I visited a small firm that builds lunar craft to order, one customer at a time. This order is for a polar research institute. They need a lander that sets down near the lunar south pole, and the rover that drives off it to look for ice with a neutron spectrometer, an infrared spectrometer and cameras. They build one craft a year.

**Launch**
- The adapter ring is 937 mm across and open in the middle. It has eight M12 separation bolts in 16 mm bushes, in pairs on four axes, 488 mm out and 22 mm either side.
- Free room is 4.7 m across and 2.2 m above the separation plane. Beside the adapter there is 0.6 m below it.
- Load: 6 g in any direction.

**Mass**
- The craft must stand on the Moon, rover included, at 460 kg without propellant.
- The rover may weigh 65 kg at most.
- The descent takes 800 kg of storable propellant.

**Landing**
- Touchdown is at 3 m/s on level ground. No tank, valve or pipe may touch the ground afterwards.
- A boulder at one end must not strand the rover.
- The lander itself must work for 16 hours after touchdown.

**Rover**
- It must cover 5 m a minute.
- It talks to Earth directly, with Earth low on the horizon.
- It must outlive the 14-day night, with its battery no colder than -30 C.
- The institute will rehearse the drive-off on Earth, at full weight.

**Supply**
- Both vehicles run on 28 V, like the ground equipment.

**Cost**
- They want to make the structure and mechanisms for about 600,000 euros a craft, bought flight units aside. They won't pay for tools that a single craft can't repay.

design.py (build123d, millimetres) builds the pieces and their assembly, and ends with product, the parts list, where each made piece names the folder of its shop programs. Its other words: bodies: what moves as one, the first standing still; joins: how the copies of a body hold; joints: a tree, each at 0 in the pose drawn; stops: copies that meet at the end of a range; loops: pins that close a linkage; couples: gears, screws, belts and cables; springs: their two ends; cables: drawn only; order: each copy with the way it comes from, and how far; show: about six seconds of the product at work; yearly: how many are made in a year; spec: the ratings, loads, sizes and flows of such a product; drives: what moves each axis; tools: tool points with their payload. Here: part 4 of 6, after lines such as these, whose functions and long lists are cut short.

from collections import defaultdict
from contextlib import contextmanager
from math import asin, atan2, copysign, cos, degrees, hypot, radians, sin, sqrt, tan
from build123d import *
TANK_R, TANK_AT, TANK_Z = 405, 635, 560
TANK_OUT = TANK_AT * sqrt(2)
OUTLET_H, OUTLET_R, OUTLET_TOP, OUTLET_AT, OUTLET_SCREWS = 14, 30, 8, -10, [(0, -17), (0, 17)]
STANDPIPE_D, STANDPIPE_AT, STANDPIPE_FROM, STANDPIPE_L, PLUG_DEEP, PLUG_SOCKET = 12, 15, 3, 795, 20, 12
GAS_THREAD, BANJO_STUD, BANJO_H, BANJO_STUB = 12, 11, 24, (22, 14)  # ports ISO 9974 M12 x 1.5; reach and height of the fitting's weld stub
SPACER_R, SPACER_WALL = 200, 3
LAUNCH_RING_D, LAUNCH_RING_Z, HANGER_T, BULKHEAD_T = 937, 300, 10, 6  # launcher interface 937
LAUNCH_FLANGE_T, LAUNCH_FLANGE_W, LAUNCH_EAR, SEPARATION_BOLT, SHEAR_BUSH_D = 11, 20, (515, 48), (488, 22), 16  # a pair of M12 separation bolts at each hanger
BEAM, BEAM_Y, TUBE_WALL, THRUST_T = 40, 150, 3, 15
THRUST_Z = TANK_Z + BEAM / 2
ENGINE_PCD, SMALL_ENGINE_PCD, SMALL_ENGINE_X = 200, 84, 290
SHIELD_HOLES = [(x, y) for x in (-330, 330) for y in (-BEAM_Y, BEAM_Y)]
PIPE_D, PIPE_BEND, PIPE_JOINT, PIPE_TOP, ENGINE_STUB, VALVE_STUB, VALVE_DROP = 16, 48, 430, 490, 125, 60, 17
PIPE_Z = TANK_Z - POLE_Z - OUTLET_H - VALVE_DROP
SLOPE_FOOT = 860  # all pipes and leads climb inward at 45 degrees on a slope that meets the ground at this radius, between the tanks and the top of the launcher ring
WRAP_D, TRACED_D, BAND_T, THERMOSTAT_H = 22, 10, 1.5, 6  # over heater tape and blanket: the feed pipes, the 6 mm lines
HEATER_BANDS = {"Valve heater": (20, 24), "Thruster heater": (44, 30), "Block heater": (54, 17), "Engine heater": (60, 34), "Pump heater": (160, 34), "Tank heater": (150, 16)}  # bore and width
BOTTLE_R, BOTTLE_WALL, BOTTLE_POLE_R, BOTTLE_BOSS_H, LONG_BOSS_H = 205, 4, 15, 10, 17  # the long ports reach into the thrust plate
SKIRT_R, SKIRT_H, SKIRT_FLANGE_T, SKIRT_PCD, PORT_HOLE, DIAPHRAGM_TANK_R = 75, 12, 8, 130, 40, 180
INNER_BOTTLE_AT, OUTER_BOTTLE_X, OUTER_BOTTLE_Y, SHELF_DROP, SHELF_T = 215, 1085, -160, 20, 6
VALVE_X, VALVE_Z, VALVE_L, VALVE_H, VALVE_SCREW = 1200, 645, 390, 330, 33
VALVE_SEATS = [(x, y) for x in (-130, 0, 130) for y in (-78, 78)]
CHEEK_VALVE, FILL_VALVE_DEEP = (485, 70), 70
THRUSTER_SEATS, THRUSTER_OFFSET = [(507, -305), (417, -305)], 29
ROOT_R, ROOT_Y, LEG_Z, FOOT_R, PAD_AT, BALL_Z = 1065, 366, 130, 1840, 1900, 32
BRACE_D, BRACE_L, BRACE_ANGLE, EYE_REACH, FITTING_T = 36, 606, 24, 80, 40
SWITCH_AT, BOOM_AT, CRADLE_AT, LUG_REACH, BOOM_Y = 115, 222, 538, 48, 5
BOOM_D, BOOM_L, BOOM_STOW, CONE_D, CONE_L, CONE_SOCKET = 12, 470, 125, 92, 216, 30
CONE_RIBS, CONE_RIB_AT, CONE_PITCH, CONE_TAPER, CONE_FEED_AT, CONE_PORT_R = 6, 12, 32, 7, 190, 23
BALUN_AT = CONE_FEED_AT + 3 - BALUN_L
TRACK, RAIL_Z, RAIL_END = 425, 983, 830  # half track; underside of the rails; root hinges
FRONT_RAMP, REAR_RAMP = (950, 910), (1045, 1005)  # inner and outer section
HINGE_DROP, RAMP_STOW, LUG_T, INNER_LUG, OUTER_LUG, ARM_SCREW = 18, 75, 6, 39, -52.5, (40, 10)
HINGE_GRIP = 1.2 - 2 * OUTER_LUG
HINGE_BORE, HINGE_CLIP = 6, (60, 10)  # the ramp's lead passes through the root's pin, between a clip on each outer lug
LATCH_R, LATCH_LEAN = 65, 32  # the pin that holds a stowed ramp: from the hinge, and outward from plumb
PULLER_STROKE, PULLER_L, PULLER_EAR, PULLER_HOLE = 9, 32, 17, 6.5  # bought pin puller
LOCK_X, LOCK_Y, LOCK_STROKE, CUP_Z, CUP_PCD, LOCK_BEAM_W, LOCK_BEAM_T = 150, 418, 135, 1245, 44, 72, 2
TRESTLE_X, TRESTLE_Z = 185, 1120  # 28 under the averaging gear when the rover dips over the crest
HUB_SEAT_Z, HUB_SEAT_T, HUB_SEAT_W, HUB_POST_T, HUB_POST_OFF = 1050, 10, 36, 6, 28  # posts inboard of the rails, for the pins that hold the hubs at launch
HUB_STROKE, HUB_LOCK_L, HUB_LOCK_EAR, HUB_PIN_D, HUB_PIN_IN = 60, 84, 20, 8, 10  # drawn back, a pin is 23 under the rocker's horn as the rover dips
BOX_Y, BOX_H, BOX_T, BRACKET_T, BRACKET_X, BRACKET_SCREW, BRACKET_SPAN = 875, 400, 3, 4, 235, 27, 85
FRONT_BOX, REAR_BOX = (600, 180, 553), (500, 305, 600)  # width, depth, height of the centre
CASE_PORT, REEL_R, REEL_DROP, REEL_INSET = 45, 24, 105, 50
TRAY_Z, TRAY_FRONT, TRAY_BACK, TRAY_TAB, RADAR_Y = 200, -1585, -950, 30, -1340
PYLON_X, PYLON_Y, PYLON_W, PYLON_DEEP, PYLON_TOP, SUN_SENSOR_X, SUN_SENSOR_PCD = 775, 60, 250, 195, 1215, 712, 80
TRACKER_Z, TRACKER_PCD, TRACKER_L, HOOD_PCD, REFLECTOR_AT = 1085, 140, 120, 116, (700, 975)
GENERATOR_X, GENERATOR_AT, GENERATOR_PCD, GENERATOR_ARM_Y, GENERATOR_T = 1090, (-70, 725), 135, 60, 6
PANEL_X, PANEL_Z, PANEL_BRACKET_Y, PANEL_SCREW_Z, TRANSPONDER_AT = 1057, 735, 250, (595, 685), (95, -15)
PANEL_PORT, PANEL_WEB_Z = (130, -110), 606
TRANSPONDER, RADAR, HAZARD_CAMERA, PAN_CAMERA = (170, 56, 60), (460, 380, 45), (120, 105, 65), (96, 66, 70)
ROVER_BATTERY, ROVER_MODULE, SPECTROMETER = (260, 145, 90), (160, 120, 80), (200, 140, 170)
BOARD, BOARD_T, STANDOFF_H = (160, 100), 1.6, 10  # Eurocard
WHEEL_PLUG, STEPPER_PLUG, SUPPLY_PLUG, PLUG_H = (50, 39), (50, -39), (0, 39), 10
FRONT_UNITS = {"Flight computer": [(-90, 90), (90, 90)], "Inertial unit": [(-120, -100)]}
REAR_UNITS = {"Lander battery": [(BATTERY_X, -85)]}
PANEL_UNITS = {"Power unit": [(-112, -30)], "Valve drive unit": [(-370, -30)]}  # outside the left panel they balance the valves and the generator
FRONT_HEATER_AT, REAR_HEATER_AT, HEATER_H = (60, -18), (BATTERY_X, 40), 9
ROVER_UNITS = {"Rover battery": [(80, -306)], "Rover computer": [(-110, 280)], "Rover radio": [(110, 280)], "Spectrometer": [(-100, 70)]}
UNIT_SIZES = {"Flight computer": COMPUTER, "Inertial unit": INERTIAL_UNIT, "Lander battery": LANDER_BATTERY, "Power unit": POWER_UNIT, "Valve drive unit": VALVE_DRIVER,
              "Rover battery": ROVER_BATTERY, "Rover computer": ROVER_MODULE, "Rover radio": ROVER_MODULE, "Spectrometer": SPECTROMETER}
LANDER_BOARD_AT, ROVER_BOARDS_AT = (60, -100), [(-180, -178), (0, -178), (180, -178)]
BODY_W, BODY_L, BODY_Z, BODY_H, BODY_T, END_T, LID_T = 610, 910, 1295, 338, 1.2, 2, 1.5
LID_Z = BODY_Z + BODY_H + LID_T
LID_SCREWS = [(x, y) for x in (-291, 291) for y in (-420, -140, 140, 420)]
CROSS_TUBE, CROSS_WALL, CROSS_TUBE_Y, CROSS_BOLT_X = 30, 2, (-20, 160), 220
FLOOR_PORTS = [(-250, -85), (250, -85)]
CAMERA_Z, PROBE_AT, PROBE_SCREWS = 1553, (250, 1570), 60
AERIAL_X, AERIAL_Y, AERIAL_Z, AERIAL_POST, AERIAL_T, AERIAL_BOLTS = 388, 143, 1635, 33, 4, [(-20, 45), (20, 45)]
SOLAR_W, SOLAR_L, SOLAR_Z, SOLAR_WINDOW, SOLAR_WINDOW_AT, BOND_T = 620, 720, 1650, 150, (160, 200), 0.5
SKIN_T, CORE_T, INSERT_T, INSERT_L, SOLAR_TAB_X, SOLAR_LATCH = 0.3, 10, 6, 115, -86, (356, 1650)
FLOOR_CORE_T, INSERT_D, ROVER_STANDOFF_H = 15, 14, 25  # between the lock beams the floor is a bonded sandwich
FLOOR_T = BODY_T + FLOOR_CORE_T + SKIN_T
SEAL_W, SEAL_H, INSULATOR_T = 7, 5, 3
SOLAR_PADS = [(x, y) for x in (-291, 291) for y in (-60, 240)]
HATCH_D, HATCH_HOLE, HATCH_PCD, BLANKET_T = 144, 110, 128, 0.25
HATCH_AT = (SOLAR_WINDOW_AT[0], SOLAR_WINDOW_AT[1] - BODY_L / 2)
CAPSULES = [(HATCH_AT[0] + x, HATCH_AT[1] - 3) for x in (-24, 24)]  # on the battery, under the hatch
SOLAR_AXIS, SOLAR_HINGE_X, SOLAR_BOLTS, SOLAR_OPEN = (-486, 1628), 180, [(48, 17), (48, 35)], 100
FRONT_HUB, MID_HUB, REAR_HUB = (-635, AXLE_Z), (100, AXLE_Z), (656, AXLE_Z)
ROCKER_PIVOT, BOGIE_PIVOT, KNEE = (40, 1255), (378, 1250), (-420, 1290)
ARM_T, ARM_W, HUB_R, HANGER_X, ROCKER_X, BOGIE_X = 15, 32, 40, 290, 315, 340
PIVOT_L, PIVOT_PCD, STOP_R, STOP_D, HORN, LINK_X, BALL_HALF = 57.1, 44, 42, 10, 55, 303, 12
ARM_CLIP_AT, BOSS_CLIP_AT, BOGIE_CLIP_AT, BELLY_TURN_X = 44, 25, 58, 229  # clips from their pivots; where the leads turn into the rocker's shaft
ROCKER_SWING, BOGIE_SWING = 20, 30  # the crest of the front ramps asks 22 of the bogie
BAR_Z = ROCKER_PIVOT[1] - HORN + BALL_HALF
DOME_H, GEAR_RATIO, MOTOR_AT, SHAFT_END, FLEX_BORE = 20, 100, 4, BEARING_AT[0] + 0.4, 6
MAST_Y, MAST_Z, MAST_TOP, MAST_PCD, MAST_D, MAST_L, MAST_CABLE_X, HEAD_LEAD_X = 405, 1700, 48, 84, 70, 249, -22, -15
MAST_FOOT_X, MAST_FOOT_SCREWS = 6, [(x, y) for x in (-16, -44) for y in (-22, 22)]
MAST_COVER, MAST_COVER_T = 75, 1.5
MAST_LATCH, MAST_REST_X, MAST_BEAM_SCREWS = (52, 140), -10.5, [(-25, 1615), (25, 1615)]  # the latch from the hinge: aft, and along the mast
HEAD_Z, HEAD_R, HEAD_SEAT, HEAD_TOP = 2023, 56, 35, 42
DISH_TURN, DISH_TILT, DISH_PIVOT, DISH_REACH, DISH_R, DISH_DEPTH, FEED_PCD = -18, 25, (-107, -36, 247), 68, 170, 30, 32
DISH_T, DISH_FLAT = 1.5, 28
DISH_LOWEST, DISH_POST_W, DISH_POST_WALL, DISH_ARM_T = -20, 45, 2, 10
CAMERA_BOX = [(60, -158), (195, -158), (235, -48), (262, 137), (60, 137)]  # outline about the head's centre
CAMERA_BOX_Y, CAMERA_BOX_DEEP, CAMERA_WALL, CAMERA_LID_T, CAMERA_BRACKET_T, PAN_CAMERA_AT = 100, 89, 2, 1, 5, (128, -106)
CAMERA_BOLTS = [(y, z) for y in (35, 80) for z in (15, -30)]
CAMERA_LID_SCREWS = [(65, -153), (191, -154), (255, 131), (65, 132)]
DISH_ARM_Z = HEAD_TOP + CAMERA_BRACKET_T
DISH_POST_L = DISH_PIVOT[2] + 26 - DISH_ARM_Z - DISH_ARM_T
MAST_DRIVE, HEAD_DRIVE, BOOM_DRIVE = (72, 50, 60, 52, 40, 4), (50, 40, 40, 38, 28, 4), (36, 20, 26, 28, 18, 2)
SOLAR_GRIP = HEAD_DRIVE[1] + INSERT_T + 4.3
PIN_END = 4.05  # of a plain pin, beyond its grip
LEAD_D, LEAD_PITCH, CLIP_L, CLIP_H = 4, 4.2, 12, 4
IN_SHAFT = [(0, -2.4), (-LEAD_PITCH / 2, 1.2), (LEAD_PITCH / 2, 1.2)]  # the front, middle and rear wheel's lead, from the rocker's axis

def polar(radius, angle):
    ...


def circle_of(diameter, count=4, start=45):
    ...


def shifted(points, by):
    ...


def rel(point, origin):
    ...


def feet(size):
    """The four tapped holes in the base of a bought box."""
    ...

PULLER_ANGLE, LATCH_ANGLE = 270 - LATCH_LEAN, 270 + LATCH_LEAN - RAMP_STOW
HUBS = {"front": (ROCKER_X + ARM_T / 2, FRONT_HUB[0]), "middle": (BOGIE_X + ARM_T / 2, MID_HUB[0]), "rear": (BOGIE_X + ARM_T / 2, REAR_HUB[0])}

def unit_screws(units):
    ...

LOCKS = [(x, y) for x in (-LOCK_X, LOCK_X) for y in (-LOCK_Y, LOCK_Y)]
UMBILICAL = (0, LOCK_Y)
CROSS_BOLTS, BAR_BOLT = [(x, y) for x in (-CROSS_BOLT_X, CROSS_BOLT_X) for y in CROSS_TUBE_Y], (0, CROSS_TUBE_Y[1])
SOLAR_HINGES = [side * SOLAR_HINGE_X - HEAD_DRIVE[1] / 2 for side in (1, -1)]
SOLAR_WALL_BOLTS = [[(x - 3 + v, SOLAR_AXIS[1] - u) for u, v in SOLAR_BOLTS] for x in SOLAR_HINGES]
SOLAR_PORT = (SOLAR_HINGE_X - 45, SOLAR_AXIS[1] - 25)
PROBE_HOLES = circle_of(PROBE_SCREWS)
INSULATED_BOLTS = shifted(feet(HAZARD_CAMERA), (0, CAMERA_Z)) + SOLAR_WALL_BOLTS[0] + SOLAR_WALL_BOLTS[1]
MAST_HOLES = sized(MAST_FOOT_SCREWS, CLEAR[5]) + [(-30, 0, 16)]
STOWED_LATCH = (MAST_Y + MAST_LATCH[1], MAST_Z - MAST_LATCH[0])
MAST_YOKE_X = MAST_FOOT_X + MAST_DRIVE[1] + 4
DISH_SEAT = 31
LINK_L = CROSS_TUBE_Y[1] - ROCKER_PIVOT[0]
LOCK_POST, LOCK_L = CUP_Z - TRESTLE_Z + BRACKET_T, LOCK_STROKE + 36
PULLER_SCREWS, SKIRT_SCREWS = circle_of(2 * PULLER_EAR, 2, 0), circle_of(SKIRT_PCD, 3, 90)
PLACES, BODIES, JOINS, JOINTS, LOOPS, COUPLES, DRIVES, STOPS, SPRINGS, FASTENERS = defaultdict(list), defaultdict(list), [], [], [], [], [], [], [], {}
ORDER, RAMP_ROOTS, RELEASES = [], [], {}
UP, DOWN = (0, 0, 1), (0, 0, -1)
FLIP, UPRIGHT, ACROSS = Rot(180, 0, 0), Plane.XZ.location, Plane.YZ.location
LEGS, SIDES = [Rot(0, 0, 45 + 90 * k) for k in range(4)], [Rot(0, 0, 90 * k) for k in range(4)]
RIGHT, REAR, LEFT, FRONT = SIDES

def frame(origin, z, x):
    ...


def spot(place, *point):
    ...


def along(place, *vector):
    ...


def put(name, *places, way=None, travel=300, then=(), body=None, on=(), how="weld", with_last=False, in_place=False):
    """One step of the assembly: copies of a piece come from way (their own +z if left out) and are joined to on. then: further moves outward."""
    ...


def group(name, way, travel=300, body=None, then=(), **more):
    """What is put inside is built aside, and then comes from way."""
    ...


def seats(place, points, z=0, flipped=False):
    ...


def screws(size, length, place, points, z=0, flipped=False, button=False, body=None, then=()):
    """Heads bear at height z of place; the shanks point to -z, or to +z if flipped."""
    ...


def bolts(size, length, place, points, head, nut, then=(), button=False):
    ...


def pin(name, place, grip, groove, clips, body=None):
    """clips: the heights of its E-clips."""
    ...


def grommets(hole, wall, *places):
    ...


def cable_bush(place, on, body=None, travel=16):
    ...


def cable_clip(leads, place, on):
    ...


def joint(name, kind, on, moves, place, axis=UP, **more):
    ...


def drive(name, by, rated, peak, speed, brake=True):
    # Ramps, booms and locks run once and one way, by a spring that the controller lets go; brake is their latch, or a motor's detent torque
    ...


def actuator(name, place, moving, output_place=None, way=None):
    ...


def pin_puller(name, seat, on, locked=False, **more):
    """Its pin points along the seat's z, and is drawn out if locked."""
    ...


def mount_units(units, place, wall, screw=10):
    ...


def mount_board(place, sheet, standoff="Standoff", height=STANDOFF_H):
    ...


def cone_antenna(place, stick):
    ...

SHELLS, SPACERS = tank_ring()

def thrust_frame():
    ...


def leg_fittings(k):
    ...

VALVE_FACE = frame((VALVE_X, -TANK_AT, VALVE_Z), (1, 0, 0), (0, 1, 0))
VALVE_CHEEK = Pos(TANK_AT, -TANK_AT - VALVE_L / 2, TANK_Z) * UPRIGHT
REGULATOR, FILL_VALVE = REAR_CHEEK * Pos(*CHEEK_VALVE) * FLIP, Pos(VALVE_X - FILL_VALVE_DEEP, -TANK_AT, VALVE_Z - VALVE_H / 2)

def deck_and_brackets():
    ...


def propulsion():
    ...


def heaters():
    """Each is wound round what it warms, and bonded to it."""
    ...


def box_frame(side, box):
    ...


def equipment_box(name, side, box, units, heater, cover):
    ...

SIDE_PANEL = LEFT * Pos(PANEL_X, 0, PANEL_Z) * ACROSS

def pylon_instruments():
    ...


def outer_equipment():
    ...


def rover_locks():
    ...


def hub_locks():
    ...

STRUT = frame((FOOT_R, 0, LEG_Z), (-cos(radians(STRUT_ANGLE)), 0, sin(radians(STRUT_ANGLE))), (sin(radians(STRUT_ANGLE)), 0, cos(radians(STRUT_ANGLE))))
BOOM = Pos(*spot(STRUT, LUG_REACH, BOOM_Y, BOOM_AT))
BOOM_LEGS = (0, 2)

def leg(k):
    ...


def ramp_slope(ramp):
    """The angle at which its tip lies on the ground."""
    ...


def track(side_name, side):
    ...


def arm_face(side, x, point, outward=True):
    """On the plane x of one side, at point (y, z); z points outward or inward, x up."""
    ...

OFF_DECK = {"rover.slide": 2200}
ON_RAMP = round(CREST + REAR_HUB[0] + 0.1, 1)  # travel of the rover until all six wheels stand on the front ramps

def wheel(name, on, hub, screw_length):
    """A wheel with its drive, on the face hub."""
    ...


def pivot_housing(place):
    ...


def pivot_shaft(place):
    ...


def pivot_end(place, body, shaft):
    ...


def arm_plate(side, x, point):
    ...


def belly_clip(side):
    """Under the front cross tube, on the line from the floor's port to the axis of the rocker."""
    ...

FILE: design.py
def rocker_clips(side):
    """Outside, ahead of the rocker's pivot and above it; inside, ahead of the bogie's."""
    (y, z), outside = ROCKER_PIVOT, ROCKER_X + ARM_T
    return [arm_face(side, outside, (y - ARM_CLIP_AT, z + IN_SHAFT[0][1])) * Rot(0, 0, 90), arm_face(side, outside, (y, z + BOSS_CLIP_AT)),
            arm_face(side, ROCKER_X, (BOGIE_PIVOT[0] - ARM_CLIP_AT, BOGIE_PIVOT[1]), False) * Rot(0, 0, 90)]


def bogie_clip(side, hub):
    """On the upper edge of the arm to that hub; x points down the arm."""
    y, z = rel(hub, BOGIE_PIVOT)
    return frame((side * (BOGIE_X + ARM_T / 2), *BOGIE_PIVOT), (0, -z * copysign(1, y), abs(y)), (0, y, z)) * Pos(BOGIE_CLIP_AT, 0, ARM_W / 2)


def suspension(side, side_name, stop):
    rocker, bogie = f"{side_name} rocker", f"{side_name} bogie"
    main, rear = arm_face(side, ROCKER_X, ROCKER_PIVOT, False), arm_face(side, ROCKER_X + ARM_T, BOGIE_PIVOT)
    joint(rocker, "hinge", "rover", rocker, Pos(main.position), (1, 0, 0), range=[-ROCKER_SWING, ROCKER_SWING], after=OFF_DECK)
    joint(bogie, "hinge", rocker, bogie, Pos(rear.position), (1, 0, 0), range=[-BOGIE_SWING, BOGIE_SWING], after=OFF_DECK)
    with group(rocker, (side, 0, 0), body=rocker):
        beam = put("Rocker", arm_plate(side, ROCKER_X, ROCKER_PIVOT))
        shafts = [pivot_shaft(main), pivot_shaft(rear)]
        for leads, place in zip((1, 2, 2), rocker_clips(side)):
            cable_clip(leads, place, beam)
        dowel = put("Stop pin", rear * Pos(-STOP_R, 0, -ARM_T), on=beam, how="press")
        put("Hub spacer", arm_face(side, ROCKER_X + ARM_T, FRONT_HUB))
        wheel(f"front {side_name} wheel", rocker, arm_face(side, BOGIE_X + ARM_T, FRONT_HUB), 90)
        with group(bogie, (side, 0, 0), body=bogie):
            short_beam = put("Bogie", arm_plate(side, BOGIE_X, BOGIE_PIVOT))
            pivot_housing(rear)
            for name, hub in (("middle", MID_HUB), ("rear", REAR_HUB)):
                cable_clip(1, bogie_clip(side, hub), short_beam)
                wheel(f"{name} {side_name} wheel", bogie, arm_face(side, BOGIE_X + ARM_T, hub), 60)
        pivot_end(rear, rocker, shafts[1])
    pivot_end(main, rocker, shafts[0])
    for name, swing, pair in ((rocker, ROCKER_SWING, [beam, stop]), (bogie, BOGIE_SWING, [short_beam, dowel])):
        STOPS.extend({"joint": name, "at": end, "between": pair} for end in (-swing, swing))


def averaging_gear():
    post = Pos(0, CROSS_TUBE_Y[1], BAR_Z - 0.4)
    put("Bar post", post, way=DOWN, travel=40)
    with group("averaging bar", DOWN, 40, "averaging bar"):
        bar = put("Averaging bar", post * Pos(0, 0, 0.4))
        put("Bar bush", post * Pos(0, 0, 10.4), on=bar, how="press")
    put("Pivot washer", post * Pos(0, 0, -3), way=DOWN, travel=20)
    bolts(6, 120, post, [(0, 0)], BODY_Z + FLOOR_T - BAR_Z + 0.4, -3)
    joint("averaging bar", "hinge", "rover", "averaging bar", post)
    for side, side_name in ((1, "right"), (-1, "left")):
        link, start = f"{side_name} tie rod", Pos(side * LINK_X, ROCKER_PIVOT[0], ROCKER_PIVOT[1] - HORN)
        horn, end = start * frame((0, 0, 0), (-side, 0, 0), UP), start * Pos(0, LINK_L) * FLIP
        put("Tie rod", start, way=DOWN, travel=40, body=link)
        for ball, body in ((horn, f"{side_name} rocker"), (end, "averaging bar")):
            put("Tie rod ball", ball, body=body, with_last=True)
        screws(6, 35, horn, [(0, 0)], BALL_HALF, body=f"{side_name} rocker")
        screws(6, 35, end, [(0, 0)], BALL_HALF, body="averaging bar")
        joint(link, "ball", f"{side_name} rocker", link, start, (0, 1, 0))
        LOOPS.append({"between": [link, "averaging bar"], "at": spot(end), "type": "ball"})


FLOOR = Pos(0, 0, BODY_Z)
FRONT_WALL, REAR_WALL = Pos(0, -BODY_L / 2) * UPRIGHT, Pos(0, BODY_L / 2 + END_T) * UPRIGHT
SOLAR_SEATS = [Pos(x, *SOLAR_AXIS) * ACROSS for x in SOLAR_HINGES]
MAST_LOCK, SOLAR_LOCK = Pos(MAST_REST_X, *STOWED_LATCH) * ACROSS, frame((MAST_COVER_T - MAST_COVER, *SOLAR_LATCH), (-1, 0, 0), (0, 1, 0))
AERIALS = [frame((side * BODY_W / 2, AERIAL_Y, AERIAL_Z), DOWN, (side, 0, 0)) for side in (1, -1)]


def sandwich_floor(tub):
    """Core and inner skin slide in at the open end over the lock beam, and are bonded under a vacuum bag."""
    inside, slide = FLOOR * Pos(0, 0, BODY_T), {"travel": 60, "then": [(0, BODY_L, 0)], "how": "glue"}
    core = put("Floor core", inside, on=tub, **slide)
    for size, holes in ((4, unit_screws(ROVER_UNITS)), (6, [*CROSS_BOLTS, BAR_BOLT])):
        put(f"Floor insert M{size}", *seats(inside, holes), on=core, how="glue", travel=400)
    put("Floor skin", inside * Pos(0, 0, FLOOR_CORE_T), on=core, **slide)


def rover_body():
    tub, walls = put("Rover tub", FLOOR), []
    for end in (-1, 1):
        put("Lock beam", FLOOR * Pos(0, end * LOCK_Y, BODY_T), way=(0, end, 0), on=tub)  # spot welds
    sandwich_floor(tub)
    for name, place, end in (("Front wall", FRONT_WALL, -1), ("Rear wall", REAR_WALL, 1)):
        walls.append(put(name, FLOOR * place, way=(0, end, 0), on=tub))
    put("Mast rest", Pos(MAST_REST_X) * ACROSS, way=(0, 1, 0), on=walls[1])
    put("Front blanket", FLOOR * FRONT_WALL * Pos(0, 0, END_T), on=walls[0], how="glue")
    for z, inner in ((END_T, False), (0, True)):
        put("Insulating washer", *seats(FRONT_WALL, INSULATED_BOLTS, z, inner), travel=10, on=walls[0], how="glue")
    put("Rear blanket", FLOOR * REAR_WALL * Pos(0, 0, -BLANKET_T), way=(0, 1, 0), on=walls[1], how="glue")
    pin_puller("mast lock", MAST_LOCK, "rover", after={"mast": 90})
    screws(4, 10, MAST_LOCK, PULLER_SCREWS, -4, flipped=True)
    for side in (-1, 1):
        put("Side blanket", FLOOR * Pos(side * (BODY_W + BLANKET_T) / 2 - BLANKET_T / 2) * ACROSS, way=(side, 0, 0), on=tub, how="glue")
    put("Clinch nut M4", *seats(FLOOR, LID_SCREWS, BODY_H - BODY_T, True), travel=10, on=tub, how="press")
    grommets(26, FLOOR_T, *seats(FLOOR, FLOOR_PORTS, flipped=True))
    grommets(10, END_T, FRONT_WALL * Pos(*SOLAR_PORT, END_T))
    for seat in seats(FLOOR, ROVER_BOARDS_AT):
        mount_board(seat, tub, "Long standoff", ROVER_STANDOFF_H)
    for name in ("Front", "Middle", "Rear"):
        put(f"{name} belly blanket", FLOOR * Pos(0, 0, -BLANKET_T), way=DOWN, on=tub, how="glue")
    for at in [*LOCKS, UMBILICAL]:
        seat = Pos(*at, CUP_Z)
        put("Lock cup" if at in LOCKS else "Umbilical socket", seat, way=DOWN)
        screws(4, 10, seat, circle_of(CUP_PCD), BODY_Z + BODY_T + LOCK_BEAM_T - CUP_Z)
    camera, probe = FRONT_WALL * Pos(0, CAMERA_Z, END_T + INSULATOR_T), REAR_WALL * Pos(*PROBE_AT) * Rot(0, 180, 0)
    put("Hazard camera", camera)
    screws(4, 16, camera, feet(HAZARD_CAMERA), -END_T - 2 * INSULATOR_T, flipped=True)
    put("Infrared probe", probe)
    screws(4, 10, probe, PROBE_HOLES, -END_T, flipped=True)
    for k, place in enumerate(AERIALS):
        post = place * Pos(AERIAL_X - BODY_W / 2) * FLIP
        with group(f"aerial {k + 1}", along(place, 1, 0, 0)):
            put("Aerial bracket", place)
            grommets(10, AERIAL_T, place * Pos(AERIAL_X - BODY_W / 2 - CONE_PORT_R, 0, AERIAL_T))
            stick = put("Aerial post", post)
            screws(4, 12, post, [(0, 0)], -AERIAL_T, flipped=True)
            cone_antenna(post * Pos(0, 0, AERIAL_POST) * Rot(0, 0, -90), stick)
        bolts(4, 12, place * ACROSS, AERIAL_BOLTS, AERIAL_T, -BODY_T, then=[(0, 0, 150)])
        grommets(8, BODY_T + AERIAL_T, place * ACROSS * Pos(0, 25, AERIAL_T))
    motor = []
    for k, place in enumerate(SOLAR_SEATS):
        with group(f"solar hinge {k + 1}", (0, -1, 0)):
            put("Solar bracket", place * Pos(0, 0, -3))
            if k:
                barrel = put("Hinge barrel", place)
                put("Hinge bush", place * Pos(0, 0, HEAD_DRIVE[1] - 2), on=barrel, how="press")
            else:
                motor = actuator("Small actuator", place, "solar panel")
                cable_bush(place * Pos(0, 0, -3) * FLIP, motor[0])
            screws(4, 10, place, circle_of(HEAD_DRIVE[2]), -3, flipped=True)
        bolts(4, 20, FRONT_WALL, SOLAR_WALL_BOLTS[k], END_T + INSULATOR_T + 3, -INSULATOR_T)
    drive("solar panel", motor, 7, 18, 5)
    mount_units(ROVER_UNITS, FLOOR, FLOOR_T, 25)
    dowels = {}
    with group("chassis", DOWN):
        hangers = {1: put("Rocker hanger", arm_plate(1, HANGER_X, ROCKER_PIVOT))}
        tubes = put("Cross tube", *[Pos(0, y, BODY_Z - CROSS_TUBE / 2) for y in CROSS_TUBE_Y], way=(-1, 0, 0), on=hangers[1])
        hangers[-1] = put("Rocker hanger", arm_plate(-1, HANGER_X, ROCKER_PIVOT), way=(-1, 0, 0), on=tubes)
        for side in (1, -1):
            pivot_housing(arm_face(side, ROCKER_X, ROCKER_PIVOT, False))
            dowels[side] = put("Stop pin", arm_face(side, HANGER_X, (ROCKER_PIVOT[0] + STOP_R, ROCKER_PIVOT[1])), on=hangers[side], how="press")
            cable_clip(3, belly_clip(side), tubes[0])
    put("Crush sleeve", *seats(FLOOR, [*CROSS_BOLTS, BAR_BOLT], -CROSS_TUBE), way=DOWN, travel=40)
    bolts(6, 55, FLOOR, CROSS_BOLTS, FLOOR_T, -CROSS_TUBE)
    return dowels


MAST = Pos(0, MAST_Y, MAST_Z)
HEAD = Pos(0, MAST_Y, HEAD_Z)
CAMERA_BOX_SEAT = HEAD * Pos(0, CAMERA_BOX_Y) * UPRIGHT
DISH_POST = HEAD * Rot(0, 0, DISH_TURN)
ELEVATION = DISH_POST * Pos(*DISH_PIVOT) * UPRIGHT
DISH_BRACKET = ELEVATION * Rot(0, 0, DISH_TILT) * Pos(0, 0, HEAD_DRIVE[1] + 3) * FLIP
DISH = DISH_BRACKET * Pos(DISH_REACH, 0, DISH_SEAT) * ACROSS


def mast():
    top, cap, hinge = MAST * Pos(0, 0, MAST_TOP), HEAD * Pos(0, 0, HEAD_SEAT - HEAD_DRIVE[1]), MAST * Pos(MAST_FOOT_X) * ACROSS
    put("Mast foot", hinge * Rot(0, 180, 0))
    drive("mast", actuator("Mast actuator", hinge, "mast"), 24, 54, 3)
    screws(4, 16, hinge, circle_of(MAST_DRIVE[2]), -8, flipped=True)
    with group("mast tube", (1, 0, 0), body="mast"):
        collar = put("Mast collar", top)
        stem = put("Mast tube", top * Pos(0, 0, 17), on=collar)
        put("Mast lug", MAST * Pos(-LUG_T / 2) * ACROSS, way=(0, 1, 0), on=stem)
        put("Mast cap", cap * Pos(0, 0, -4), on=stem)
        motor = actuator("Small actuator", cap, "head")
        drive("head", motor, 7, 18, 5)
        cable_bush(cap * Pos(0, 0, -4) * FLIP, motor[0])
        screws(4, 12, cap, circle_of(HEAD_DRIVE[2]), -4, flipped=True)
        put("Mast yoke", hinge * Pos(0, 0, MAST_YOKE_X - MAST_FOOT_X) * Rot(0, 180, 0), way=DOWN)
        screws(4, 12, top, circle_of(MAST_PCD), -4, flipped=True)
        grommets(16, 4, top * Pos(MAST_CABLE_X, 0, -4) * FLIP)
    screws(4, 12, hinge, circle_of(MAST_DRIVE[4]), MAST_DRIVE[1] + 4, body="mast")
    put("Mast head", HEAD, body="head")
    with group("camera box", UP, body="head"):
        put("Camera housing", CAMERA_BOX_SEAT)
        put("Camera bracket", HEAD * Pos(0, 0, DISH_ARM_Z) * FLIP, way=(-1, 0, 0))
        bolts(4, 16, HEAD * Pos(CAMERA_BOX[0][0]) * ACROSS, CAMERA_BOLTS, -CAMERA_BRACKET_T, CAMERA_WALL)
        put("Panoramic camera", CAMERA_BOX_SEAT * Pos(*PAN_CAMERA_AT, CAMERA_WALL))
        screws(4, 10, CAMERA_BOX_SEAT * Pos(*PAN_CAMERA_AT), feet(PAN_CAMERA), flipped=True)
        put("Camera lid", CAMERA_BOX_SEAT * Pos(0, 0, CAMERA_BOX_DEEP))
        screws(4, 8, CAMERA_BOX_SEAT, CAMERA_LID_SCREWS, CAMERA_BOX_DEEP + CAMERA_LID_T, button=True)
    (x, y, _), arm_top = DISH_PIVOT, DISH_ARM_Z + DISH_ARM_T
    with group("dish post", UP, body="head"):
        foot = put("Dish arm", DISH_POST * Pos(0, 0, DISH_ARM_Z))
        put("Dish post", DISH_POST * frame((x, y + DISH_POST_W / 2, arm_top + DISH_POST_L / 2), (0, -1, 0), UP), way=UP, on=foot)
    screws(4, 30, HEAD, circle_of(HEAD_DRIVE[4]), arm_top, body="head")
    cable_bush(HEAD * Pos(0, 0, arm_top), foot, "head")
    motor = [put("Small actuator", ELEVATION, body="head"), put("Small actuator output", ELEVATION * Rot(0, 0, DISH_TILT), body="dish", with_last=True)]
    screws(4, 10, ELEVATION, circle_of(HEAD_DRIVE[2]), -DISH_POST_WALL, flipped=True, body="head", then=[along(ELEVATION, 0, 0, -DISH_POST_W)])
    cable_bush(ELEVATION * Pos(0, 0, -DISH_POST_WALL) * FLIP, motor[0], "head", DISH_POST_W + 16)
    with group("dish", along(ELEVATION), body="dish"):
        put("Dish bracket", DISH_BRACKET)
        put("Dish", DISH)
        put("Dish feed", DISH * Pos(0, 0, DISH_T))
        screws(4, 10, DISH, circle_of(FEED_PCD), -3, flipped=True)
    screws(4, 10, DISH_BRACKET, circle_of(HEAD_DRIVE[4]), flipped=True, body="dish")
    cable_bush(DISH_BRACKET * FLIP, motor[1], "dish")
    drive("dish", motor, 7, 18, 5)
    joint("mast", "hinge", "rover", "mast", MAST, (-1, 0, 0), range=[0, 90])
    STOPS.append({"joint": "mast", "at": 90, "between": [stem, "Mast rest-1"]})
    joint("head", "hinge", "mast", "head", HEAD, range=[-175, 175])
    joint("dish", "hinge", "head", "dish", ELEVATION, range=[DISH_LOWEST - DISH_TILT, 90 - DISH_TILT])


SOLAR = Pos(0, -BODY_L / 2, SOLAR_Z)


def rover_lid():
    top, under, hatch = Pos(0, 0, LID_Z), Pos(0, MAST_Y, LID_Z - LID_T), Pos(*HATCH_AT, LID_Z)
    with group("lid", UP):
        lid = put("Rover lid", Pos(0, 0, LID_Z - LID_T))
        beam = put("Mast beam", under * FLIP, on=lid)  # spot welds
        put("Clinch nut M4", *seats(REAR_WALL, MAST_BEAM_SCREWS, END_T + 2.05), travel=10, on=beam, how="press")
        put("Clinch nut M4", *seats(hatch, circle_of(HATCH_PCD), -LID_T, True), travel=10, on=lid, how="press")
        put("Mast cover", frame((0, MAST_Y - MAST_COVER, LID_Z), (0, 1, 0), (-1, 0, 0)), way=UP, on=lid)
        put("Lid blanket", top, on=lid, how="glue")
        for name in ("Radiator mirror", "Panel seal", "Window seal"):
            put(name, top * Pos(0, -BODY_L / 2), on=lid, how="glue")
        put("Rest pad", *seats(top, SOLAR_PADS), on=lid, how="glue")
        latch = pin_puller("solar lock", SOLAR_LOCK, "rover", locked=True)
        bolts(4, 12, SOLAR_LOCK, PULLER_SCREWS, MAST_COVER_T, -4, button=True)
        with group("mast", UP):
            mast()
        screws(5, 12, under, MAST_FOOT_SCREWS, -2, flipped=True)
        grommets(16, 2 + LID_T + 10, under * Pos(MAST_HOLES[-1][0], 0, -2) * FLIP)
    screws(4, 6, top, LID_SCREWS, button=True)
    screws(4, 8, REAR_WALL, MAST_BEAM_SCREWS, flipped=True, button=True)
    put("Isotope heater", *seats(FLOOR, CAPSULES, FLOOR_T + ROVER_BATTERY[2]))
    cover = put("Heater hatch", hatch)
    put("Hatch blanket", hatch * Pos(0, 0, LID_T), on=cover, how="glue")
    screws(4, 6, hatch, circle_of(HATCH_PCD), LID_T, button=True)
    return latch


def solar_panel(latch):
    """latch: the pin that is pushed back while the panel is lowered."""
    with group("solar panel", UP, body="solar panel", aside={latch: [PULLER_STROKE, 0, 0]}):
        lower = put("Solar substrate", SOLAR * Pos(0, 0, -CORE_T - 2 * SKIN_T))
        inner = [put("Solar core", SOLAR * Pos(0, 0, -CORE_T - SKIN_T), on=lower, how="glue"),
                 *put("Solar arm", *[seat * Pos(0, 0, HEAD_DRIVE[1]) for seat in SOLAR_SEATS], way=UP, on=lower, how="glue"),
                 put("Solar tab", Pos(SOLAR_TAB_X) * ACROSS, way=UP, on=lower, how="glue")]
        upper = put("Solar substrate", SOLAR * Pos(0, 0, -SKIN_T), on=inner, how="glue")
        put("Panel blanket", SOLAR * Pos(0, 0, -CORE_T - 2 * SKIN_T - BLANKET_T), way=DOWN, on=lower, how="glue")
        film = put("Cell bond", SOLAR, on=upper, how="glue")
        put("Solar cells", SOLAR * Pos(0, 0, BOND_T), on=film, how="glue")
    screws(4, 12, SOLAR_SEATS[0], circle_of(HEAD_DRIVE[4]), HEAD_DRIVE[1] + INSERT_T, body="solar panel")
    cable_bush(SOLAR_SEATS[0] * Pos(0, 0, HEAD_DRIVE[1] + INSERT_T), "Small actuator output-1", "solar panel")
    pin("Solar pin", SOLAR_SEATS[1] * Pos(0, 0, HEAD_DRIVE[1] + INSERT_T + 1), SOLAR_GRIP, 8, [0.025, -SOLAR_GRIP - 1.025])
    joint("solar panel", "hinge", "rover", "solar panel", SOLAR_SEATS[0], range=[0, SOLAR_OPEN], after={"solar lock": PULLER_STROKE})


def rover():
    # The rover is a free vehicle whose rockers and bogies follow the crest
    joint("rover", "turn-slide", "lander", "rover", Pos(0, *REAR_HUB), (0, -1, 0), about=[1, 0, 0],
          range={"slide": [0, 2400], "turn": [0, round(ramp_slope(FRONT_RAMP), 2)]}, lifts_off=True, comes_out=True, holds_by="load",
          after={**RELEASES, "rover.slide": ON_RAMP})
    STOPS.append({"joint": "rover.turn", "at": round(ramp_slope(FRONT_RAMP), 2), "between": ["Wheel-1", "Front outer ramp-1"]})
    dowels = rover_body()
    suspension(1, "right", dowels[1])
    suspension(-1, "left", dowels[-1])
    averaging_gear()
    solar_panel(rover_lid())


RING_HANGERS, LAUNCH_RING = thrust_frame()
for corner in range(4):
    leg_fittings(corner)
put("Launcher flange", Pos(0, 0, LAUNCH_RING_Z - LAUNCH_FLANGE_T), way=DOWN, on=[LAUNCH_RING, *RING_HANGERS])
deck_and_brackets()
put("Heat shield", Pos(0, 0, TANK_Z - BEAM / 2 - 0.5), way=DOWN, travel=600)
screws(3, 6, Pos(0, 0, TANK_Z - BEAM / 2 - 0.5), SHIELD_HOLES, flipped=True, button=True)
pylon_instruments()

rover_locks()
propulsion()
heaters()
hub_locks()
equipment_box("Front", FRONT, FRONT_BOX, FRONT_UNITS, FRONT_HEATER_AT, 8)
equipment_box("Rear", REAR, REAR_BOX, REAR_UNITS, REAR_HEATER_AT, 3)
outer_equipment()
for corner in range(4):
    leg(corner)
track("right", RIGHT)
track("left", LEFT)
with group("rover", UP, body="rover"):
    rover()


# ---------------------------------------------------------------- cables and gas lines

CABLES = []  # a lead that ends on a ring or on another lead is spliced there; tubes are welded to their stubs; clips are drawn at the ramps' roots and the suspension's pivots, and other lacing is left out
WORLD = Location()
HARNESS_R, RING_Z, COAX_R, TUBING, TRACED = 420, 590, 431, "stainless steel", "aluminium"
HELIUM_RING, GAS_RINGS, MANIFOLDS = (402, 603), [(394, 603), (386, 603)], [(360, 526), (372, 514)]  # radius and height; of each pair the first is the fuel's
THRUSTER_PLUGS = [(TANK_OUT + x, TANK_Z + z + top) for (x, z), top in zip(THRUSTER_SEATS, (95, 112))]  # out along a leg, and height
TANK_PLUG = (INNER_BOTTLE_AT * sqrt(2) + SKIRT_R, THRUST_Z + THRUST_T + 24)


def route(body, place, *corners, bend=25):
    """Straight runs between corners on one body, rounded at each corner."""
    points = [Vector(spot(place, *corner)) for corner in corners]
    through = []
    for k, (a, b) in enumerate(zip(points, points[1:])):
        way, length = (b - a).normalized(), (b - a).length
        first, last = k == 0, k == len(points) - 2
        room = min(bend, length - 1 if first or last else length / 2 - 0.5)
        through += [[body, spot(WORLD, *p), along(WORLD, *way)] for p in (a + way * room * (not first), b - way * room * (not last))]
    return through


def cable(d, *routes, finish="#2c2f35 plastic"):
    CABLES.append({"d": d, "finish": finish, "through": [point for part in routes for point in part]})


def ring(d, radius, z, **look):
    cable(d, [["lander", spot(Rot(0, 0, a), radius, 0, z), along(Rot(0, 0, a), 0, 1, 0)] for a in range(0, 361, 30)], **look)


def off_ring(y, radius=HARNESS_R, z=RING_Z):
    """A breakout from a ring, on its +x side."""
    return [(sqrt(radius**2 - y**2), y, z), (sqrt(radius**2 - y**2), y, z + 60)]


def down_slope(y, z, radius=HARNESS_R, height=RING_Z):
    """From a ring down over the launcher ring to the height z under a tank, in a leg's frame."""
    x = sqrt(radius**2 - y**2)
    return [(x, y, height), (x, y, SLOPE_FOOT - x), (SLOPE_FOOT - z, y, z)]


def over_spacer(y, last):
    """Clipped to a spacer, from its inner side up to the angle last."""
    return [(TANK_AT + x, y, TANK_Z + z) for x, z in (polar(SPACER_R + 10, angle) for angle in range(150, last - 1, -20))]


def socket(place, name, seat, x=0, rise=0, wall=BOX_T):
    return tuple(spot(place, seat[0] + x, seat[1], wall + UNIT_SIZES[name][2] + 8 + rise))


def lander_boxes():
    front, rear = box_frame(FRONT, FRONT_BOX), box_frame(REAR, REAR_BOX)
    battery, port_y, front_port = REAR_UNITS["Lander battery"][0], BOX_Y + CASE_PORT, FRONT_BOX[2] + BOX_H / 2
    plug = socket(rear, "Lander battery", battery)
    cable(8, route("lander", WORLD, plug, socket(rear, "Lander battery", battery, 0, 34), (0, plug[1] + 34, 772), (0, port_y, 772), (0, port_y, 850), (0, 700, 775),
                   *[(0, x, z) for x, _, z in (off_ring(0) + over_spacer(0, 110))[::-1]], bend=30))
    ring(16, HARNESS_R, RING_Z)
    for place, name, seat, x, heater in ((rear, "Lander battery", battery, 14, REAR_HEATER_AT), (front, "Flight computer", FRONT_UNITS["Flight computer"][1], -14, FRONT_HEATER_AT)):
        rise = BOX_T + UNIT_SIZES[name][2] + 20
        cable(3, route("lander", place, (seat[0] + x, seat[1], rise - 12), (seat[0] + x, seat[1], rise), (*heater, rise), (*heater, BOX_T + HEATER_H), bend=11))
    for (name, (seat,)), x, rise in zip(PANEL_UNITS.items(), (PANEL_PORT[0] - 6.5, PANEL_PORT[0] + 6.5), (172, 188)):
        cable(12, route("lander", SIDE_PANEL, (*seat, 11 + UNIT_SIZES[name][2]), (*seat, rise), (x, PANEL_PORT[1], rise), (x, PANEL_PORT[1], -60), bend=42),
              route("lander", LEFT, (900, x, PANEL_Z + PANEL_PORT[1]), *(off_ring(x) + over_spacer(x, 50))[::-1], bend=36))
    for x, (name, seat) in zip((-7, 7), ((name, seat) for name, seats in FRONT_UNITS.items() for seat in seats)):
        plug = socket(front, name, seat)
        cable(6, route("lander", FRONT, *off_ring(x), *over_spacer(x, 70), (port_y, x, front_port + 40), (port_y, x, front_port - 22)),
              route("lander", WORLD, (plug[0] / 3, -port_y - 60, front_port - 24), (plug[0], -1046, front_port - 24), (plug[0], -1046, plug[2]), plug, bend=19))
    left, right = FRONT_UNITS["Flight computer"]
    for target in (socket(front, "Inertial unit", FRONT_UNITS["Inertial unit"][0]), tuple(spot(front, *shifted([SUPPLY_PLUG], LANDER_BOARD_AT)[0], STANDOFF_H + BOARD_T + PLUG_H))):
        plug = socket(front, "Flight computer", left if target[0] < 0 else right, 14)
        cable(5, route("lander", WORLD, plug, (plug[0], -1046, plug[2]), (target[0], -1046, target[2]), target, bend=19))
    splice = (0, -port_y, 530)
    for seat in [(s * x, y) for s in (-1, 1) for x, y in (WHEEL_PLUG, STEPPER_PLUG)]:
        plug = tuple(spot(front, *shifted([seat], LANDER_BOARD_AT)[0], STANDOFF_H + BOARD_T + PLUG_H))
        cable(4, route("lander", WORLD, plug, (plug[0], -port_y - 4, plug[2]), (0, -port_y, 510), splice, bend=14))
    cable(7, route("lander", WORLD, splice, (0, -port_y, 600)), route("lander", FRONT, (port_y, 0, 700), (port_y + 6, 0, 740), (port_y + 6, 0, front_port + 55), *(off_ring(-16) + over_spacer(-16, 70))[::-1]))
    plug = socket(front, "Flight computer", left, -14)
    cable(5, route("lander", WORLD, plug, (plug[0], -1046, plug[2]), (-40, -1046, 530), (-40, -port_y, 410), (0, -port_y, 390), (0, -port_y, 178), (0, RADAR_Y + RADAR[1] / 2, 178), bend=19))


def lander_side(k):
    side = SIDES[k]
    for y, end in ((PYLON_Y * (1 - k) - 8, [(690, PYLON_Y * (1 - k), TRACKER_Z), (PYLON_X, PYLON_Y * (1 - k), TRACKER_Z)]),
                   (PYLON_Y * (1 - k) + 22, [(SUN_SENSOR_X, PYLON_Y * (1 - k), PYLON_TOP - 70), (SUN_SENSOR_X, PYLON_Y * (1 - k), PYLON_TOP + 3)])):
        cable(6, route("lander", side, *off_ring(y), *over_spacer(y, 110), (690, y, 820), (690, y, TRACKER_Z - 70), *end, bend=30))
    cable(5, route("lander", side, *off_ring(-20), (SMALL_ENGINE_X + 70, 0, RING_Z + 60), (SMALL_ENGINE_X + 30, 0, RING_Z + 60)))


def lander_end(side):
    """Leads of the ramps and of the rover's locks."""
    for s in (-1, 1):
        cable(4, route("lander", side, *off_ring(s * 40), *over_spacer(s * 40, 70), (830, s * 300, 830), (RAIL_END, s * TRACK, 890), (RAIL_END, s * TRACK, RAIL_Z - HINGE_DROP - 16)))
        cable(4, route("lander", side, *off_ring(s * 75), (425, s * 100, 720), (425, s * 110, 850), (LOCK_Y, s * LOCK_X, 900), (LOCK_Y, s * LOCK_X, TRESTLE_Z - BRACKET_T - LOCK_L)))


def ramp_lead(name, root, back, length):
    """From the root actuator to the pin puller, and through the root's hollow pin and along the underside to the fold's actuator; and the lanyard, from the inner end of the fold's pin."""
    # The lead crosses the hinge on its axis, so it only twists; the clips are drawn tight with the ramp half raised
    x, (y, z), mouth, bend = OUTER_LUG - CLIP_H, HINGE_CLIP, -HINGE_GRIP / 2 - PIN_END - 1, 4 * LEAD_D
    clip, into_pin = (x, y - 3, z), [(mouth - bend - 1, bend + 2, 3), (mouth - bend - 1, 0, 0), (mouth, 0, 0)]
    cable(LEAD_D, route("lander", back, (-10, 16, 0), (-10, 115, -11), (x, 115, -11), (x, y + 20, z), clip, bend=bend), route("lander", back, *into_pin, bend=bend),
          route(name, root, *into_pin[::-1], bend=bend), route(name, root, clip, (x, 100, z), (-26, 140, 14), (-26, length - 110, 14), (-10, length - 60, 0), (-10, length - 16, 0)))
    x, (y, z) = OUTER_LUG - 18, polar(LATCH_R, PULLER_ANGLE)
    cable(2, route("lander", back, (10, 0, -16), (10, 0, z - 36), (10, y, z - 36), (x, y, z - 36), (x, y, z - 12), bend=12))
    lug = min((Vector(spot(root, side * (HINGE_GRIP / 2 + 4), length, 0)) for side in (-1, 1)), key=lambda point: abs(point.X))
    reel = min((Vector(spot(place, REEL_R, 0, 10)) for place in PLACES["Lanyard reel"]), key=lambda point: (point - lug).length)
    way = along(WORLD, *(lug - reel).normalized())
    cable(2, [["lander", spot(WORLD, *reel), way], [name, spot(WORLD, *lug), way]], finish=TUBING)


def along_leg(k, lane, *start):
    """A lead that passes under a tank and runs down one brace; lane is its place beside the others."""
    place, y = LEGS[k], 46 + lane
    x, brace = ROOT_R - lane, place * Pos(ROOT_R, ROOT_Y, LEG_Z + FITTING_T / 2 + 3) * Rot(0, 0, -BRACE_ANGLE)
    lead = [*start, *down_slope(y, 135, COAX_R if start else HARNESS_R)]
    return (route("lander", place, *lead, (x, y, 135), (x, 90, 143), (x, ROOT_Y - 100, 143), (x + 30, ROOT_Y - 80, 150), (x + 45, ROOT_Y - 60, 172))
            + route(f"leg {k + 1}", brace, (EYE_REACH + 20, lane, 4), (EYE_REACH + 60, lane, 0), (EYE_REACH + BRACE_L - 60, lane, 0)))


def cone_feed(body, cone):
    """The end of a coaxial lead, up the inside of a cone whose -y port it enters; it ends on the balun, which feeds the two arms of the spiral. They work from 1.2 to 4.7 GHz."""
    steps = 12
    for arm in (0, 180):
        spiral = []
        for k in range((CONE_FEED_AT - CONE_RIB_AT) * steps // (2 * CONE_PITCH) + 1):
            z, turn = CONE_FEED_AT - 2 * CONE_PITCH * k / steps, cone * Rot(0, 0, arm + 360 * k / steps)
            r = CONE_D / 2 + 0.9 - CONE_TAPER * (z - CONE_RIB_AT) / CONE_PITCH
            spiral.append([body, spot(turn, r, 0, z), along(turn, *Vector(2 * CONE_TAPER, radians(360) * r, -2 * CONE_PITCH).normalized())])
        cable(1.5, spiral, finish="copper")
        cable(1.5, [[body, point, along(cone * Rot(0, 0, arm), 1, 0, 0)] for point in (spot(cone * Rot(0, 0, arm), 2, 0, CONE_FEED_AT), spiral[0][1])], finish="copper")
    return route(body, cone, (0, -CONE_PORT_R, -4), (0, -CONE_PORT_R, 40), (0, 0, 120), (0, 0, BALUN_AT))


def leg_leads(k):
    place, strut_body = LEGS[k], f"strut {k + 1}"
    for y, (x, z) in zip((-48, -56), THRUSTER_PLUGS):
        cable(5, route("lander", place, *down_slope(y, 135), (1000, y, 135), (1110, y, 195), (1290, y, 305), (x - 55, y / 2, z + 30), (x, 0, z + 45), (x, 0, z), bend=30))
    cable(4, route("lander", place, *down_slope(-36, PIPE_Z), (TANK_OUT + OUTLET_AT, -36, PIPE_Z), (TANK_OUT + OUTLET_AT, -11, PIPE_Z)))
    cable(4, along_leg(k, 0), route(strut_body, place * STRUT, (LUG_REACH, 70, SWITCH_AT), (LUG_REACH, 23, SWITCH_AT)))
    if k not in BOOM_LEGS:
        cable(3, route("lander", place, (*polar(HARNESS_R, -15), RING_Z), (*polar(HARNESS_R, -15), TANK_PLUG[1]), (HARNESS_R - 10, 0, TANK_PLUG[1]), (TANK_PLUG[0], 0, TANK_PLUG[1])))
        return
    cable(3, along_leg(k, -5), route(strut_body, place * STRUT, (LUG_REACH - 5, 70, SWITCH_AT + 8), (LUG_REACH, 40, SWITCH_AT + 58), (LUG_REACH, -15, SWITCH_AT + 58),
                                     (LUG_REACH, -15, BOOM_AT - BOOM_DRIVE[0] / 2), bend=14))
    # The antenna's coaxial lead, from the transponder round the ring
    y, z, arm = TRANSPONDER_AT[0] + 10 * (k - 1), PANEL_Z + TRANSPONDER_AT[1], f"boom {k // 2 + 1}"
    angles = range(180, 60, -15) if k == 0 else range(210, 226, 15)
    way = [spot(LEFT, *p) for p in [(PANEL_X - TRANSPONDER[2] - 8, y, z), (880, y, z), *(off_ring(y, COAX_R) + over_spacer(y, 70))[::-1]]] + [(*polar(COAX_R, a), RING_Z) for a in angles]
    cable(3, along_leg(k, 5, *[spot(place.inverse(), *p) for p in way]),
          route(strut_body, place * STRUT, (LUG_REACH + 5, 70, SWITCH_AT + 8), (LUG_REACH + 5, 50, SWITCH_AT + 70)),
          route(arm, place * BOOM, (0, 45, 0), (50, 30, -14), (90, 0, -12), (120, 0, -8), (BOOM_L - 90, 0, -8), (BOOM_L - 35, 0, -CONE_PORT_R), (BOOM_L - 20, 0, -CONE_PORT_R)),
          cone_feed(arm, place * BOOM * ACROSS * Pos(0, 0, BOOM_L)))


def lander_fittings():
    cable(6, route("lander", FRONT, *off_ring(-24), (160, -24, RING_Z + 60), (130, 0, RING_Z + 60), (80, 0, RING_Z + 60)))
    cable(5, route("lander", WORLD, *off_ring(-95), *over_spacer(-95, 70), (775, -95, GENERATOR_AT[1] + 20), (GENERATOR_X + GENERATOR_T - 275, -95, GENERATOR_AT[1] + 20)))
    y, z = TRANSPONDER_AT[0], PANEL_Z + TRANSPONDER_AT[1]
    cable(5, route("lander", LEFT, *off_ring(y), *over_spacer(y, 70), (880, y, z), (PANEL_X - TRANSPONDER[2] - 8, y, z)))
    back, hub = VALVE_X - 90, (VALVE_X - 125, -TANK_AT, VALVE_Z)
    cable(8, route("lander", WORLD, *off_ring(-110), *over_spacer(-110, 70), (1040, -330, 760), (1100, -400, 750), (1100, -470, 750), (hub[0], -560, 780), hub, bend=35))
    for y, z in VALVE_SEATS:
        cable(4, route("lander", WORLD, hub, (hub[0], hub[1] + y, hub[2] + z), (back, hub[1] + y, hub[2] + z)))
    for (x, y, z), inward in ((spot(VALVE_CHEEK, *CHEEK_VALVE, -86), 40), (spot(REGULATOR, 0, 0, -90), -40)):
        cable(4, route("lander", WORLD, hub, (hub[0], y + inward, z + 10), (x, y + inward, z), (x, y, z)))
    cable(6, route("lander", REAR, *off_ring(-58), (425, -58, 720), (LOCK_Y, 0, 880), (LOCK_Y, 0, TRESTLE_Z - BRACKET_T - LOCK_L)))


def hub_lock_leads():
    """Those of the front and rear locks branch off the ramps' leads."""
    low = HUB_SEAT_Z - HUB_LOCK_L
    for axle, (x, y) in HUBS.items():
        for s in (-1, 1):
            edge = sqrt(HARNESS_R**2 - y**2) if axle == "middle" else 270
            start = [(s * edge, y, RING_Z)] if axle == "middle" else [(s * edge, copysign(816, y), 821.5)]
            cable(3, route("lander", WORLD, *start, (s * edge, y, low - 66), (s * x, y, low - 30), (s * x, y, low)))


def thermostat(name, k, out=0):
    return spot(PLACES[name][k], HEATER_BANDS[name][0] / 2 + BAND_T + THERMOSTAT_H + out, 0, 0)


def heater_leads():
    """Each heater's pair runs in the lead of the unit that it warms, and leaves it at the plug; the trace heaters hang on the ring."""
    def lead(name, k, place, *via):
        cable(2, route("lander", WORLD, *[spot(place, *point) for point in via], thermostat(name, k, 18), thermostat(name, k), bend=8))

    (block, block_top), (single, single_top) = THRUSTER_PLUGS
    for k, leg in enumerate(LEGS):
        cable(2, route("lander", leg, (TANK_OUT - 120, -36, PIPE_Z), (TANK_OUT - 120, -WRAP_D / 2, PIPE_Z)))
        lead("Valve heater", k, leg, (TANK_OUT - 60, -36, PIPE_Z))
        lead("Thruster heater", k, leg, (single, -3, single_top), (single, -3, single_top + 14), (single, -48, single_top + 14))
        lead("Block heater", k, leg, (block - 3, 0, block_top), (block - 3, 0, block_top + 14), (block - 52, -14, block_top + 14), (block - 52, -14, block_top - 105))
    lead("Pump heater", 0, FRONT, (80, 0, RING_Z + 56), (105, 0, RING_Z + 56))
    for k, (side, leg) in enumerate(((LEFT, LEGS[1]), (RIGHT, LEGS[3]))):
        lead("Engine heater", k, side, (SMALL_ENGINE_X + 30, 0, RING_Z + 57), (SMALL_ENGINE_X + 55, 0, RING_Z + 57))
        x, z = TANK_PLUG
        lead("Tank heater", k, leg, (x, 2, z), (x + 14, 2, z), (x + 14, 40, z), (x - 50, 100, z))
    for side, (radius, height) in zip((REAR, FRONT), MANIFOLDS):
        cable(3, route("lander", side, (HARNESS_R, 0, RING_Z), (HARNESS_R, 0, height), (radius, 0, height)))


def gas_lines():
    """Helium from the bottles, 136 litres at 60 bar, passes the isolating valve on the front cheek, then parts: the lower row of valves serves the fuel tanks, the upper the oxidiser tanks.
    Each row is a latch valve, a regulator to 3 bar and a check valve unit, and feeds a ring of its own, so that no vapour passes between them."""
    face, (turn, high) = VALVE_FACE * Pos(0, 0, 13), VALVE_SEATS[1]
    for (start, z), (end, _) in zip(VALVE_SEATS, VALVE_SEATS[2:]):
        cable(6, route("lander", face, (start + 36, z, 0), (end - 36, z, 0)), finish=TUBING)
    cable(6, route("lander", face, (turn - 36, high, 0), (turn - 58, high, 0), (turn - 58, -high, 0), (turn - 36, -high, 0), bend=20), finish=TUBING)
    (x, y, z), outlet = (spot(VALVE_CHEEK, CHEEK_VALVE[0] + side * 36, CHEEK_VALVE[1], 17) for side in (-1, 1))
    cable(6, route("lander", WORLD, outlet, (VALVE_X + 13, y, z), spot(face, turn - 58, z - VALVE_Z, 0), bend=20), finish=TUBING)
    ring(6, *HELIUM_RING, finish=TUBING)
    cable(6, route("lander", WORLD, *off_ring(-148, *HELIUM_RING), *over_spacer(-148, 70), (x - 50, -400, 825), (x - 50, y, 825), (x - 50, y, z), (x, y, z), bend=35), finish=TUBING)
    for gas, y, seat, legs in zip(GAS_RINGS, (-136, -124), VALVE_SEATS[4:], (LEGS[0::2], LEGS[1::2])):
        ring(6, *gas, finish=TUBING)
        end = (VALVE_X + 13, seat[0] - TANK_AT + 36, VALVE_Z + seat[1])
        cable(6, route("lander", WORLD, *off_ring(y, *gas), *over_spacer(y, 70), (1040, y - 130, 715 + seat[1] / 8), (end[0], -400, end[2]), end, bend=35), finish=TUBING)
        x, z = TANK_OUT + STANDPIPE_AT, PIPE_Z + VALVE_DROP - BANJO_STUB[1]
        for place in legs:
            cable(6, route("lander", place, *down_slope(-66, z, *gas), (x, -66, z), (x, -BANJO_STUB[0], z)), finish=TUBING)
    stub = SKIRT_H - BOTTLE_BOSS_H - BANJO_STUB[1]
    x, z = INNER_BOTTLE_AT * sqrt(2) + BANJO_STUB[0], THRUST_Z + THRUST_T + SKIRT_H - LONG_BOSS_H - BANJO_STUB[1]
    for place in LEGS[0::2]:
        cable(6, route("lander", place, (x, 0, z), (HELIUM_RING[0], 0, z), (HELIUM_RING[0], 0, HELIUM_RING[1]), bend=19), finish=TUBING)
    x, z = OUTER_BOTTLE_X - BANJO_STUB[0], TANK_Z - SHELF_DROP - SHELF_T - stub
    for side in (RIGHT, LEFT):
        cable(6, route("lander", side, (x, OUTER_BOTTLE_Y, z), (x - 40, OUTER_BOTTLE_Y, z), (860, -195, z), *(off_ring(-195, *HELIUM_RING) + over_spacer(-195, 10))[::-1], bend=19), finish=TUBING)


def regulated_gas():
    """Ahead of the isolating valve a branch takes the fill and vent valve, and the regulator on the rear cheek, which holds both diaphragm tanks at 30 bar.
    All tanks together draw 3,000 of the bottles' 8,200 bar litres, so 38 bar are left at touchdown."""
    (inlet, y, z), (outlet, _, _) = (spot(REGULATOR, side * 36, 0, 13) for side in (-1, 1))
    tee, (x, middle, low) = inlet - 50, spot(FILL_VALVE, 0, 0, 20)
    cable(6, route("lander", WORLD, (tee, y - 7, 825), (tee, y, z), (inlet, y, z)), finish=TUBING)
    cable(6, route("lander", WORLD, (x, middle, low), (x, middle, low + 24), (x, y + 18, low + 24), (tee, y + 30, z), (tee, y - 2, z + 60), bend=20), finish=TUBING)
    top = THRUST_Z + THRUST_T + 2 * DIAPHRAGM_TANK_R + 24
    over_tank = [(INNER_BOTTLE_AT + u, -INNER_BOTTLE_AT, top - DIAPHRAGM_TANK_R - 4 + v) for u, v in (polar(DIAPHRAGM_TANK_R + 12, angle) for angle in (10, 30, 50, 70))]
    cable(6, route("lander", WORLD, (outlet, y, z), (outlet + 30, y, z), (outlet + 30, -340, z), (1040, -320, 670), *over_spacer(-172, 70)[:1:-1], *over_tank,
                   (INNER_BOTTLE_AT + 12, -INNER_BOTTLE_AT, top)), finish=TUBING)
    x = INNER_BOTTLE_AT * sqrt(2) - 12
    cable(6, route("lander", LEGS[3], (x, 0, top), (-x, 0, top)), finish=TUBING)


def propellant_lines():
    """Fuel and oxidiser for the landing engines and the thrusters: each diaphragm tank feeds 15 litres at a steady 30 bar into a manifold of its own.
    Every line is 6 mm stainless tube under a trace heater of 1.5 W a metre, with its thermostats, and a multilayer wrap."""
    (block, _), (single, z) = shifted(THRUSTER_SEATS, (TANK_OUT, TANK_Z))
    for (radius, height), source, y, rise in zip(MANIFOLDS, LEGS[1::2], (18, 29), (15, 40)):
        ring(TRACED_D, radius, height, finish=TRACED)
        x = INNER_BOTTLE_AT * sqrt(2)
        cable(TRACED_D, route("lander", source, (x, 0, THRUST_Z + THRUST_T), (x, 0, height), (radius, 0, height), bend=30), finish=TRACED)
        for side in (RIGHT, LEFT):
            cable(TRACED_D, route("lander", side, (radius, 0, height), (SMALL_ENGINE_X + 28, 0, height)), finish=TRACED)
        for place in LEGS:
            cable(TRACED_D, route("lander", place, *down_slope(y, PIPE_Z, radius, height), (1130, y, PIPE_Z),
                                  (single - 70, y + 45, z + rise), (single, y + 45, z + rise), (single, 22, z + rise), bend=30), finish=TRACED)
            cable(TRACED_D, route("lander", place, (single + 22, 0, z + rise), (block - 27, 0, z + rise)), finish=TRACED)


def rover_socket(name, x=0, rise=0):
    return socket(FLOOR, name, ROVER_UNITS[name][0], x, rise, FLOOR_T)


def board_plug(k, x, y):
    return ROVER_BOARDS_AT[k][0] + x, ROVER_BOARDS_AT[k][1] + y, BODY_Z + ROVER_STANDOFF_H + BOARD_T + PLUG_H


def link(d, start, end, height, *via):
    """Up from one socket, across at a height, and down into another."""
    cable(d, route("rover", WORLD, start, (*start[:2], height), *via, (*end[:2], height), end))


def arm_edge(x, *points, lift=ARM_W / 2 + 3):
    return [(x, y, z + lift) for y, z in points]


def into_drive(side, face, hub):
    """Down the inner face of an arm, and along the axle to the back of the motor."""
    x = side * (face - 5)
    return [(x, hub[0], hub[1] + 70), (x, *hub), (side * (BOGIE_X + ARM_T + MOTOR_AT), *hub)]
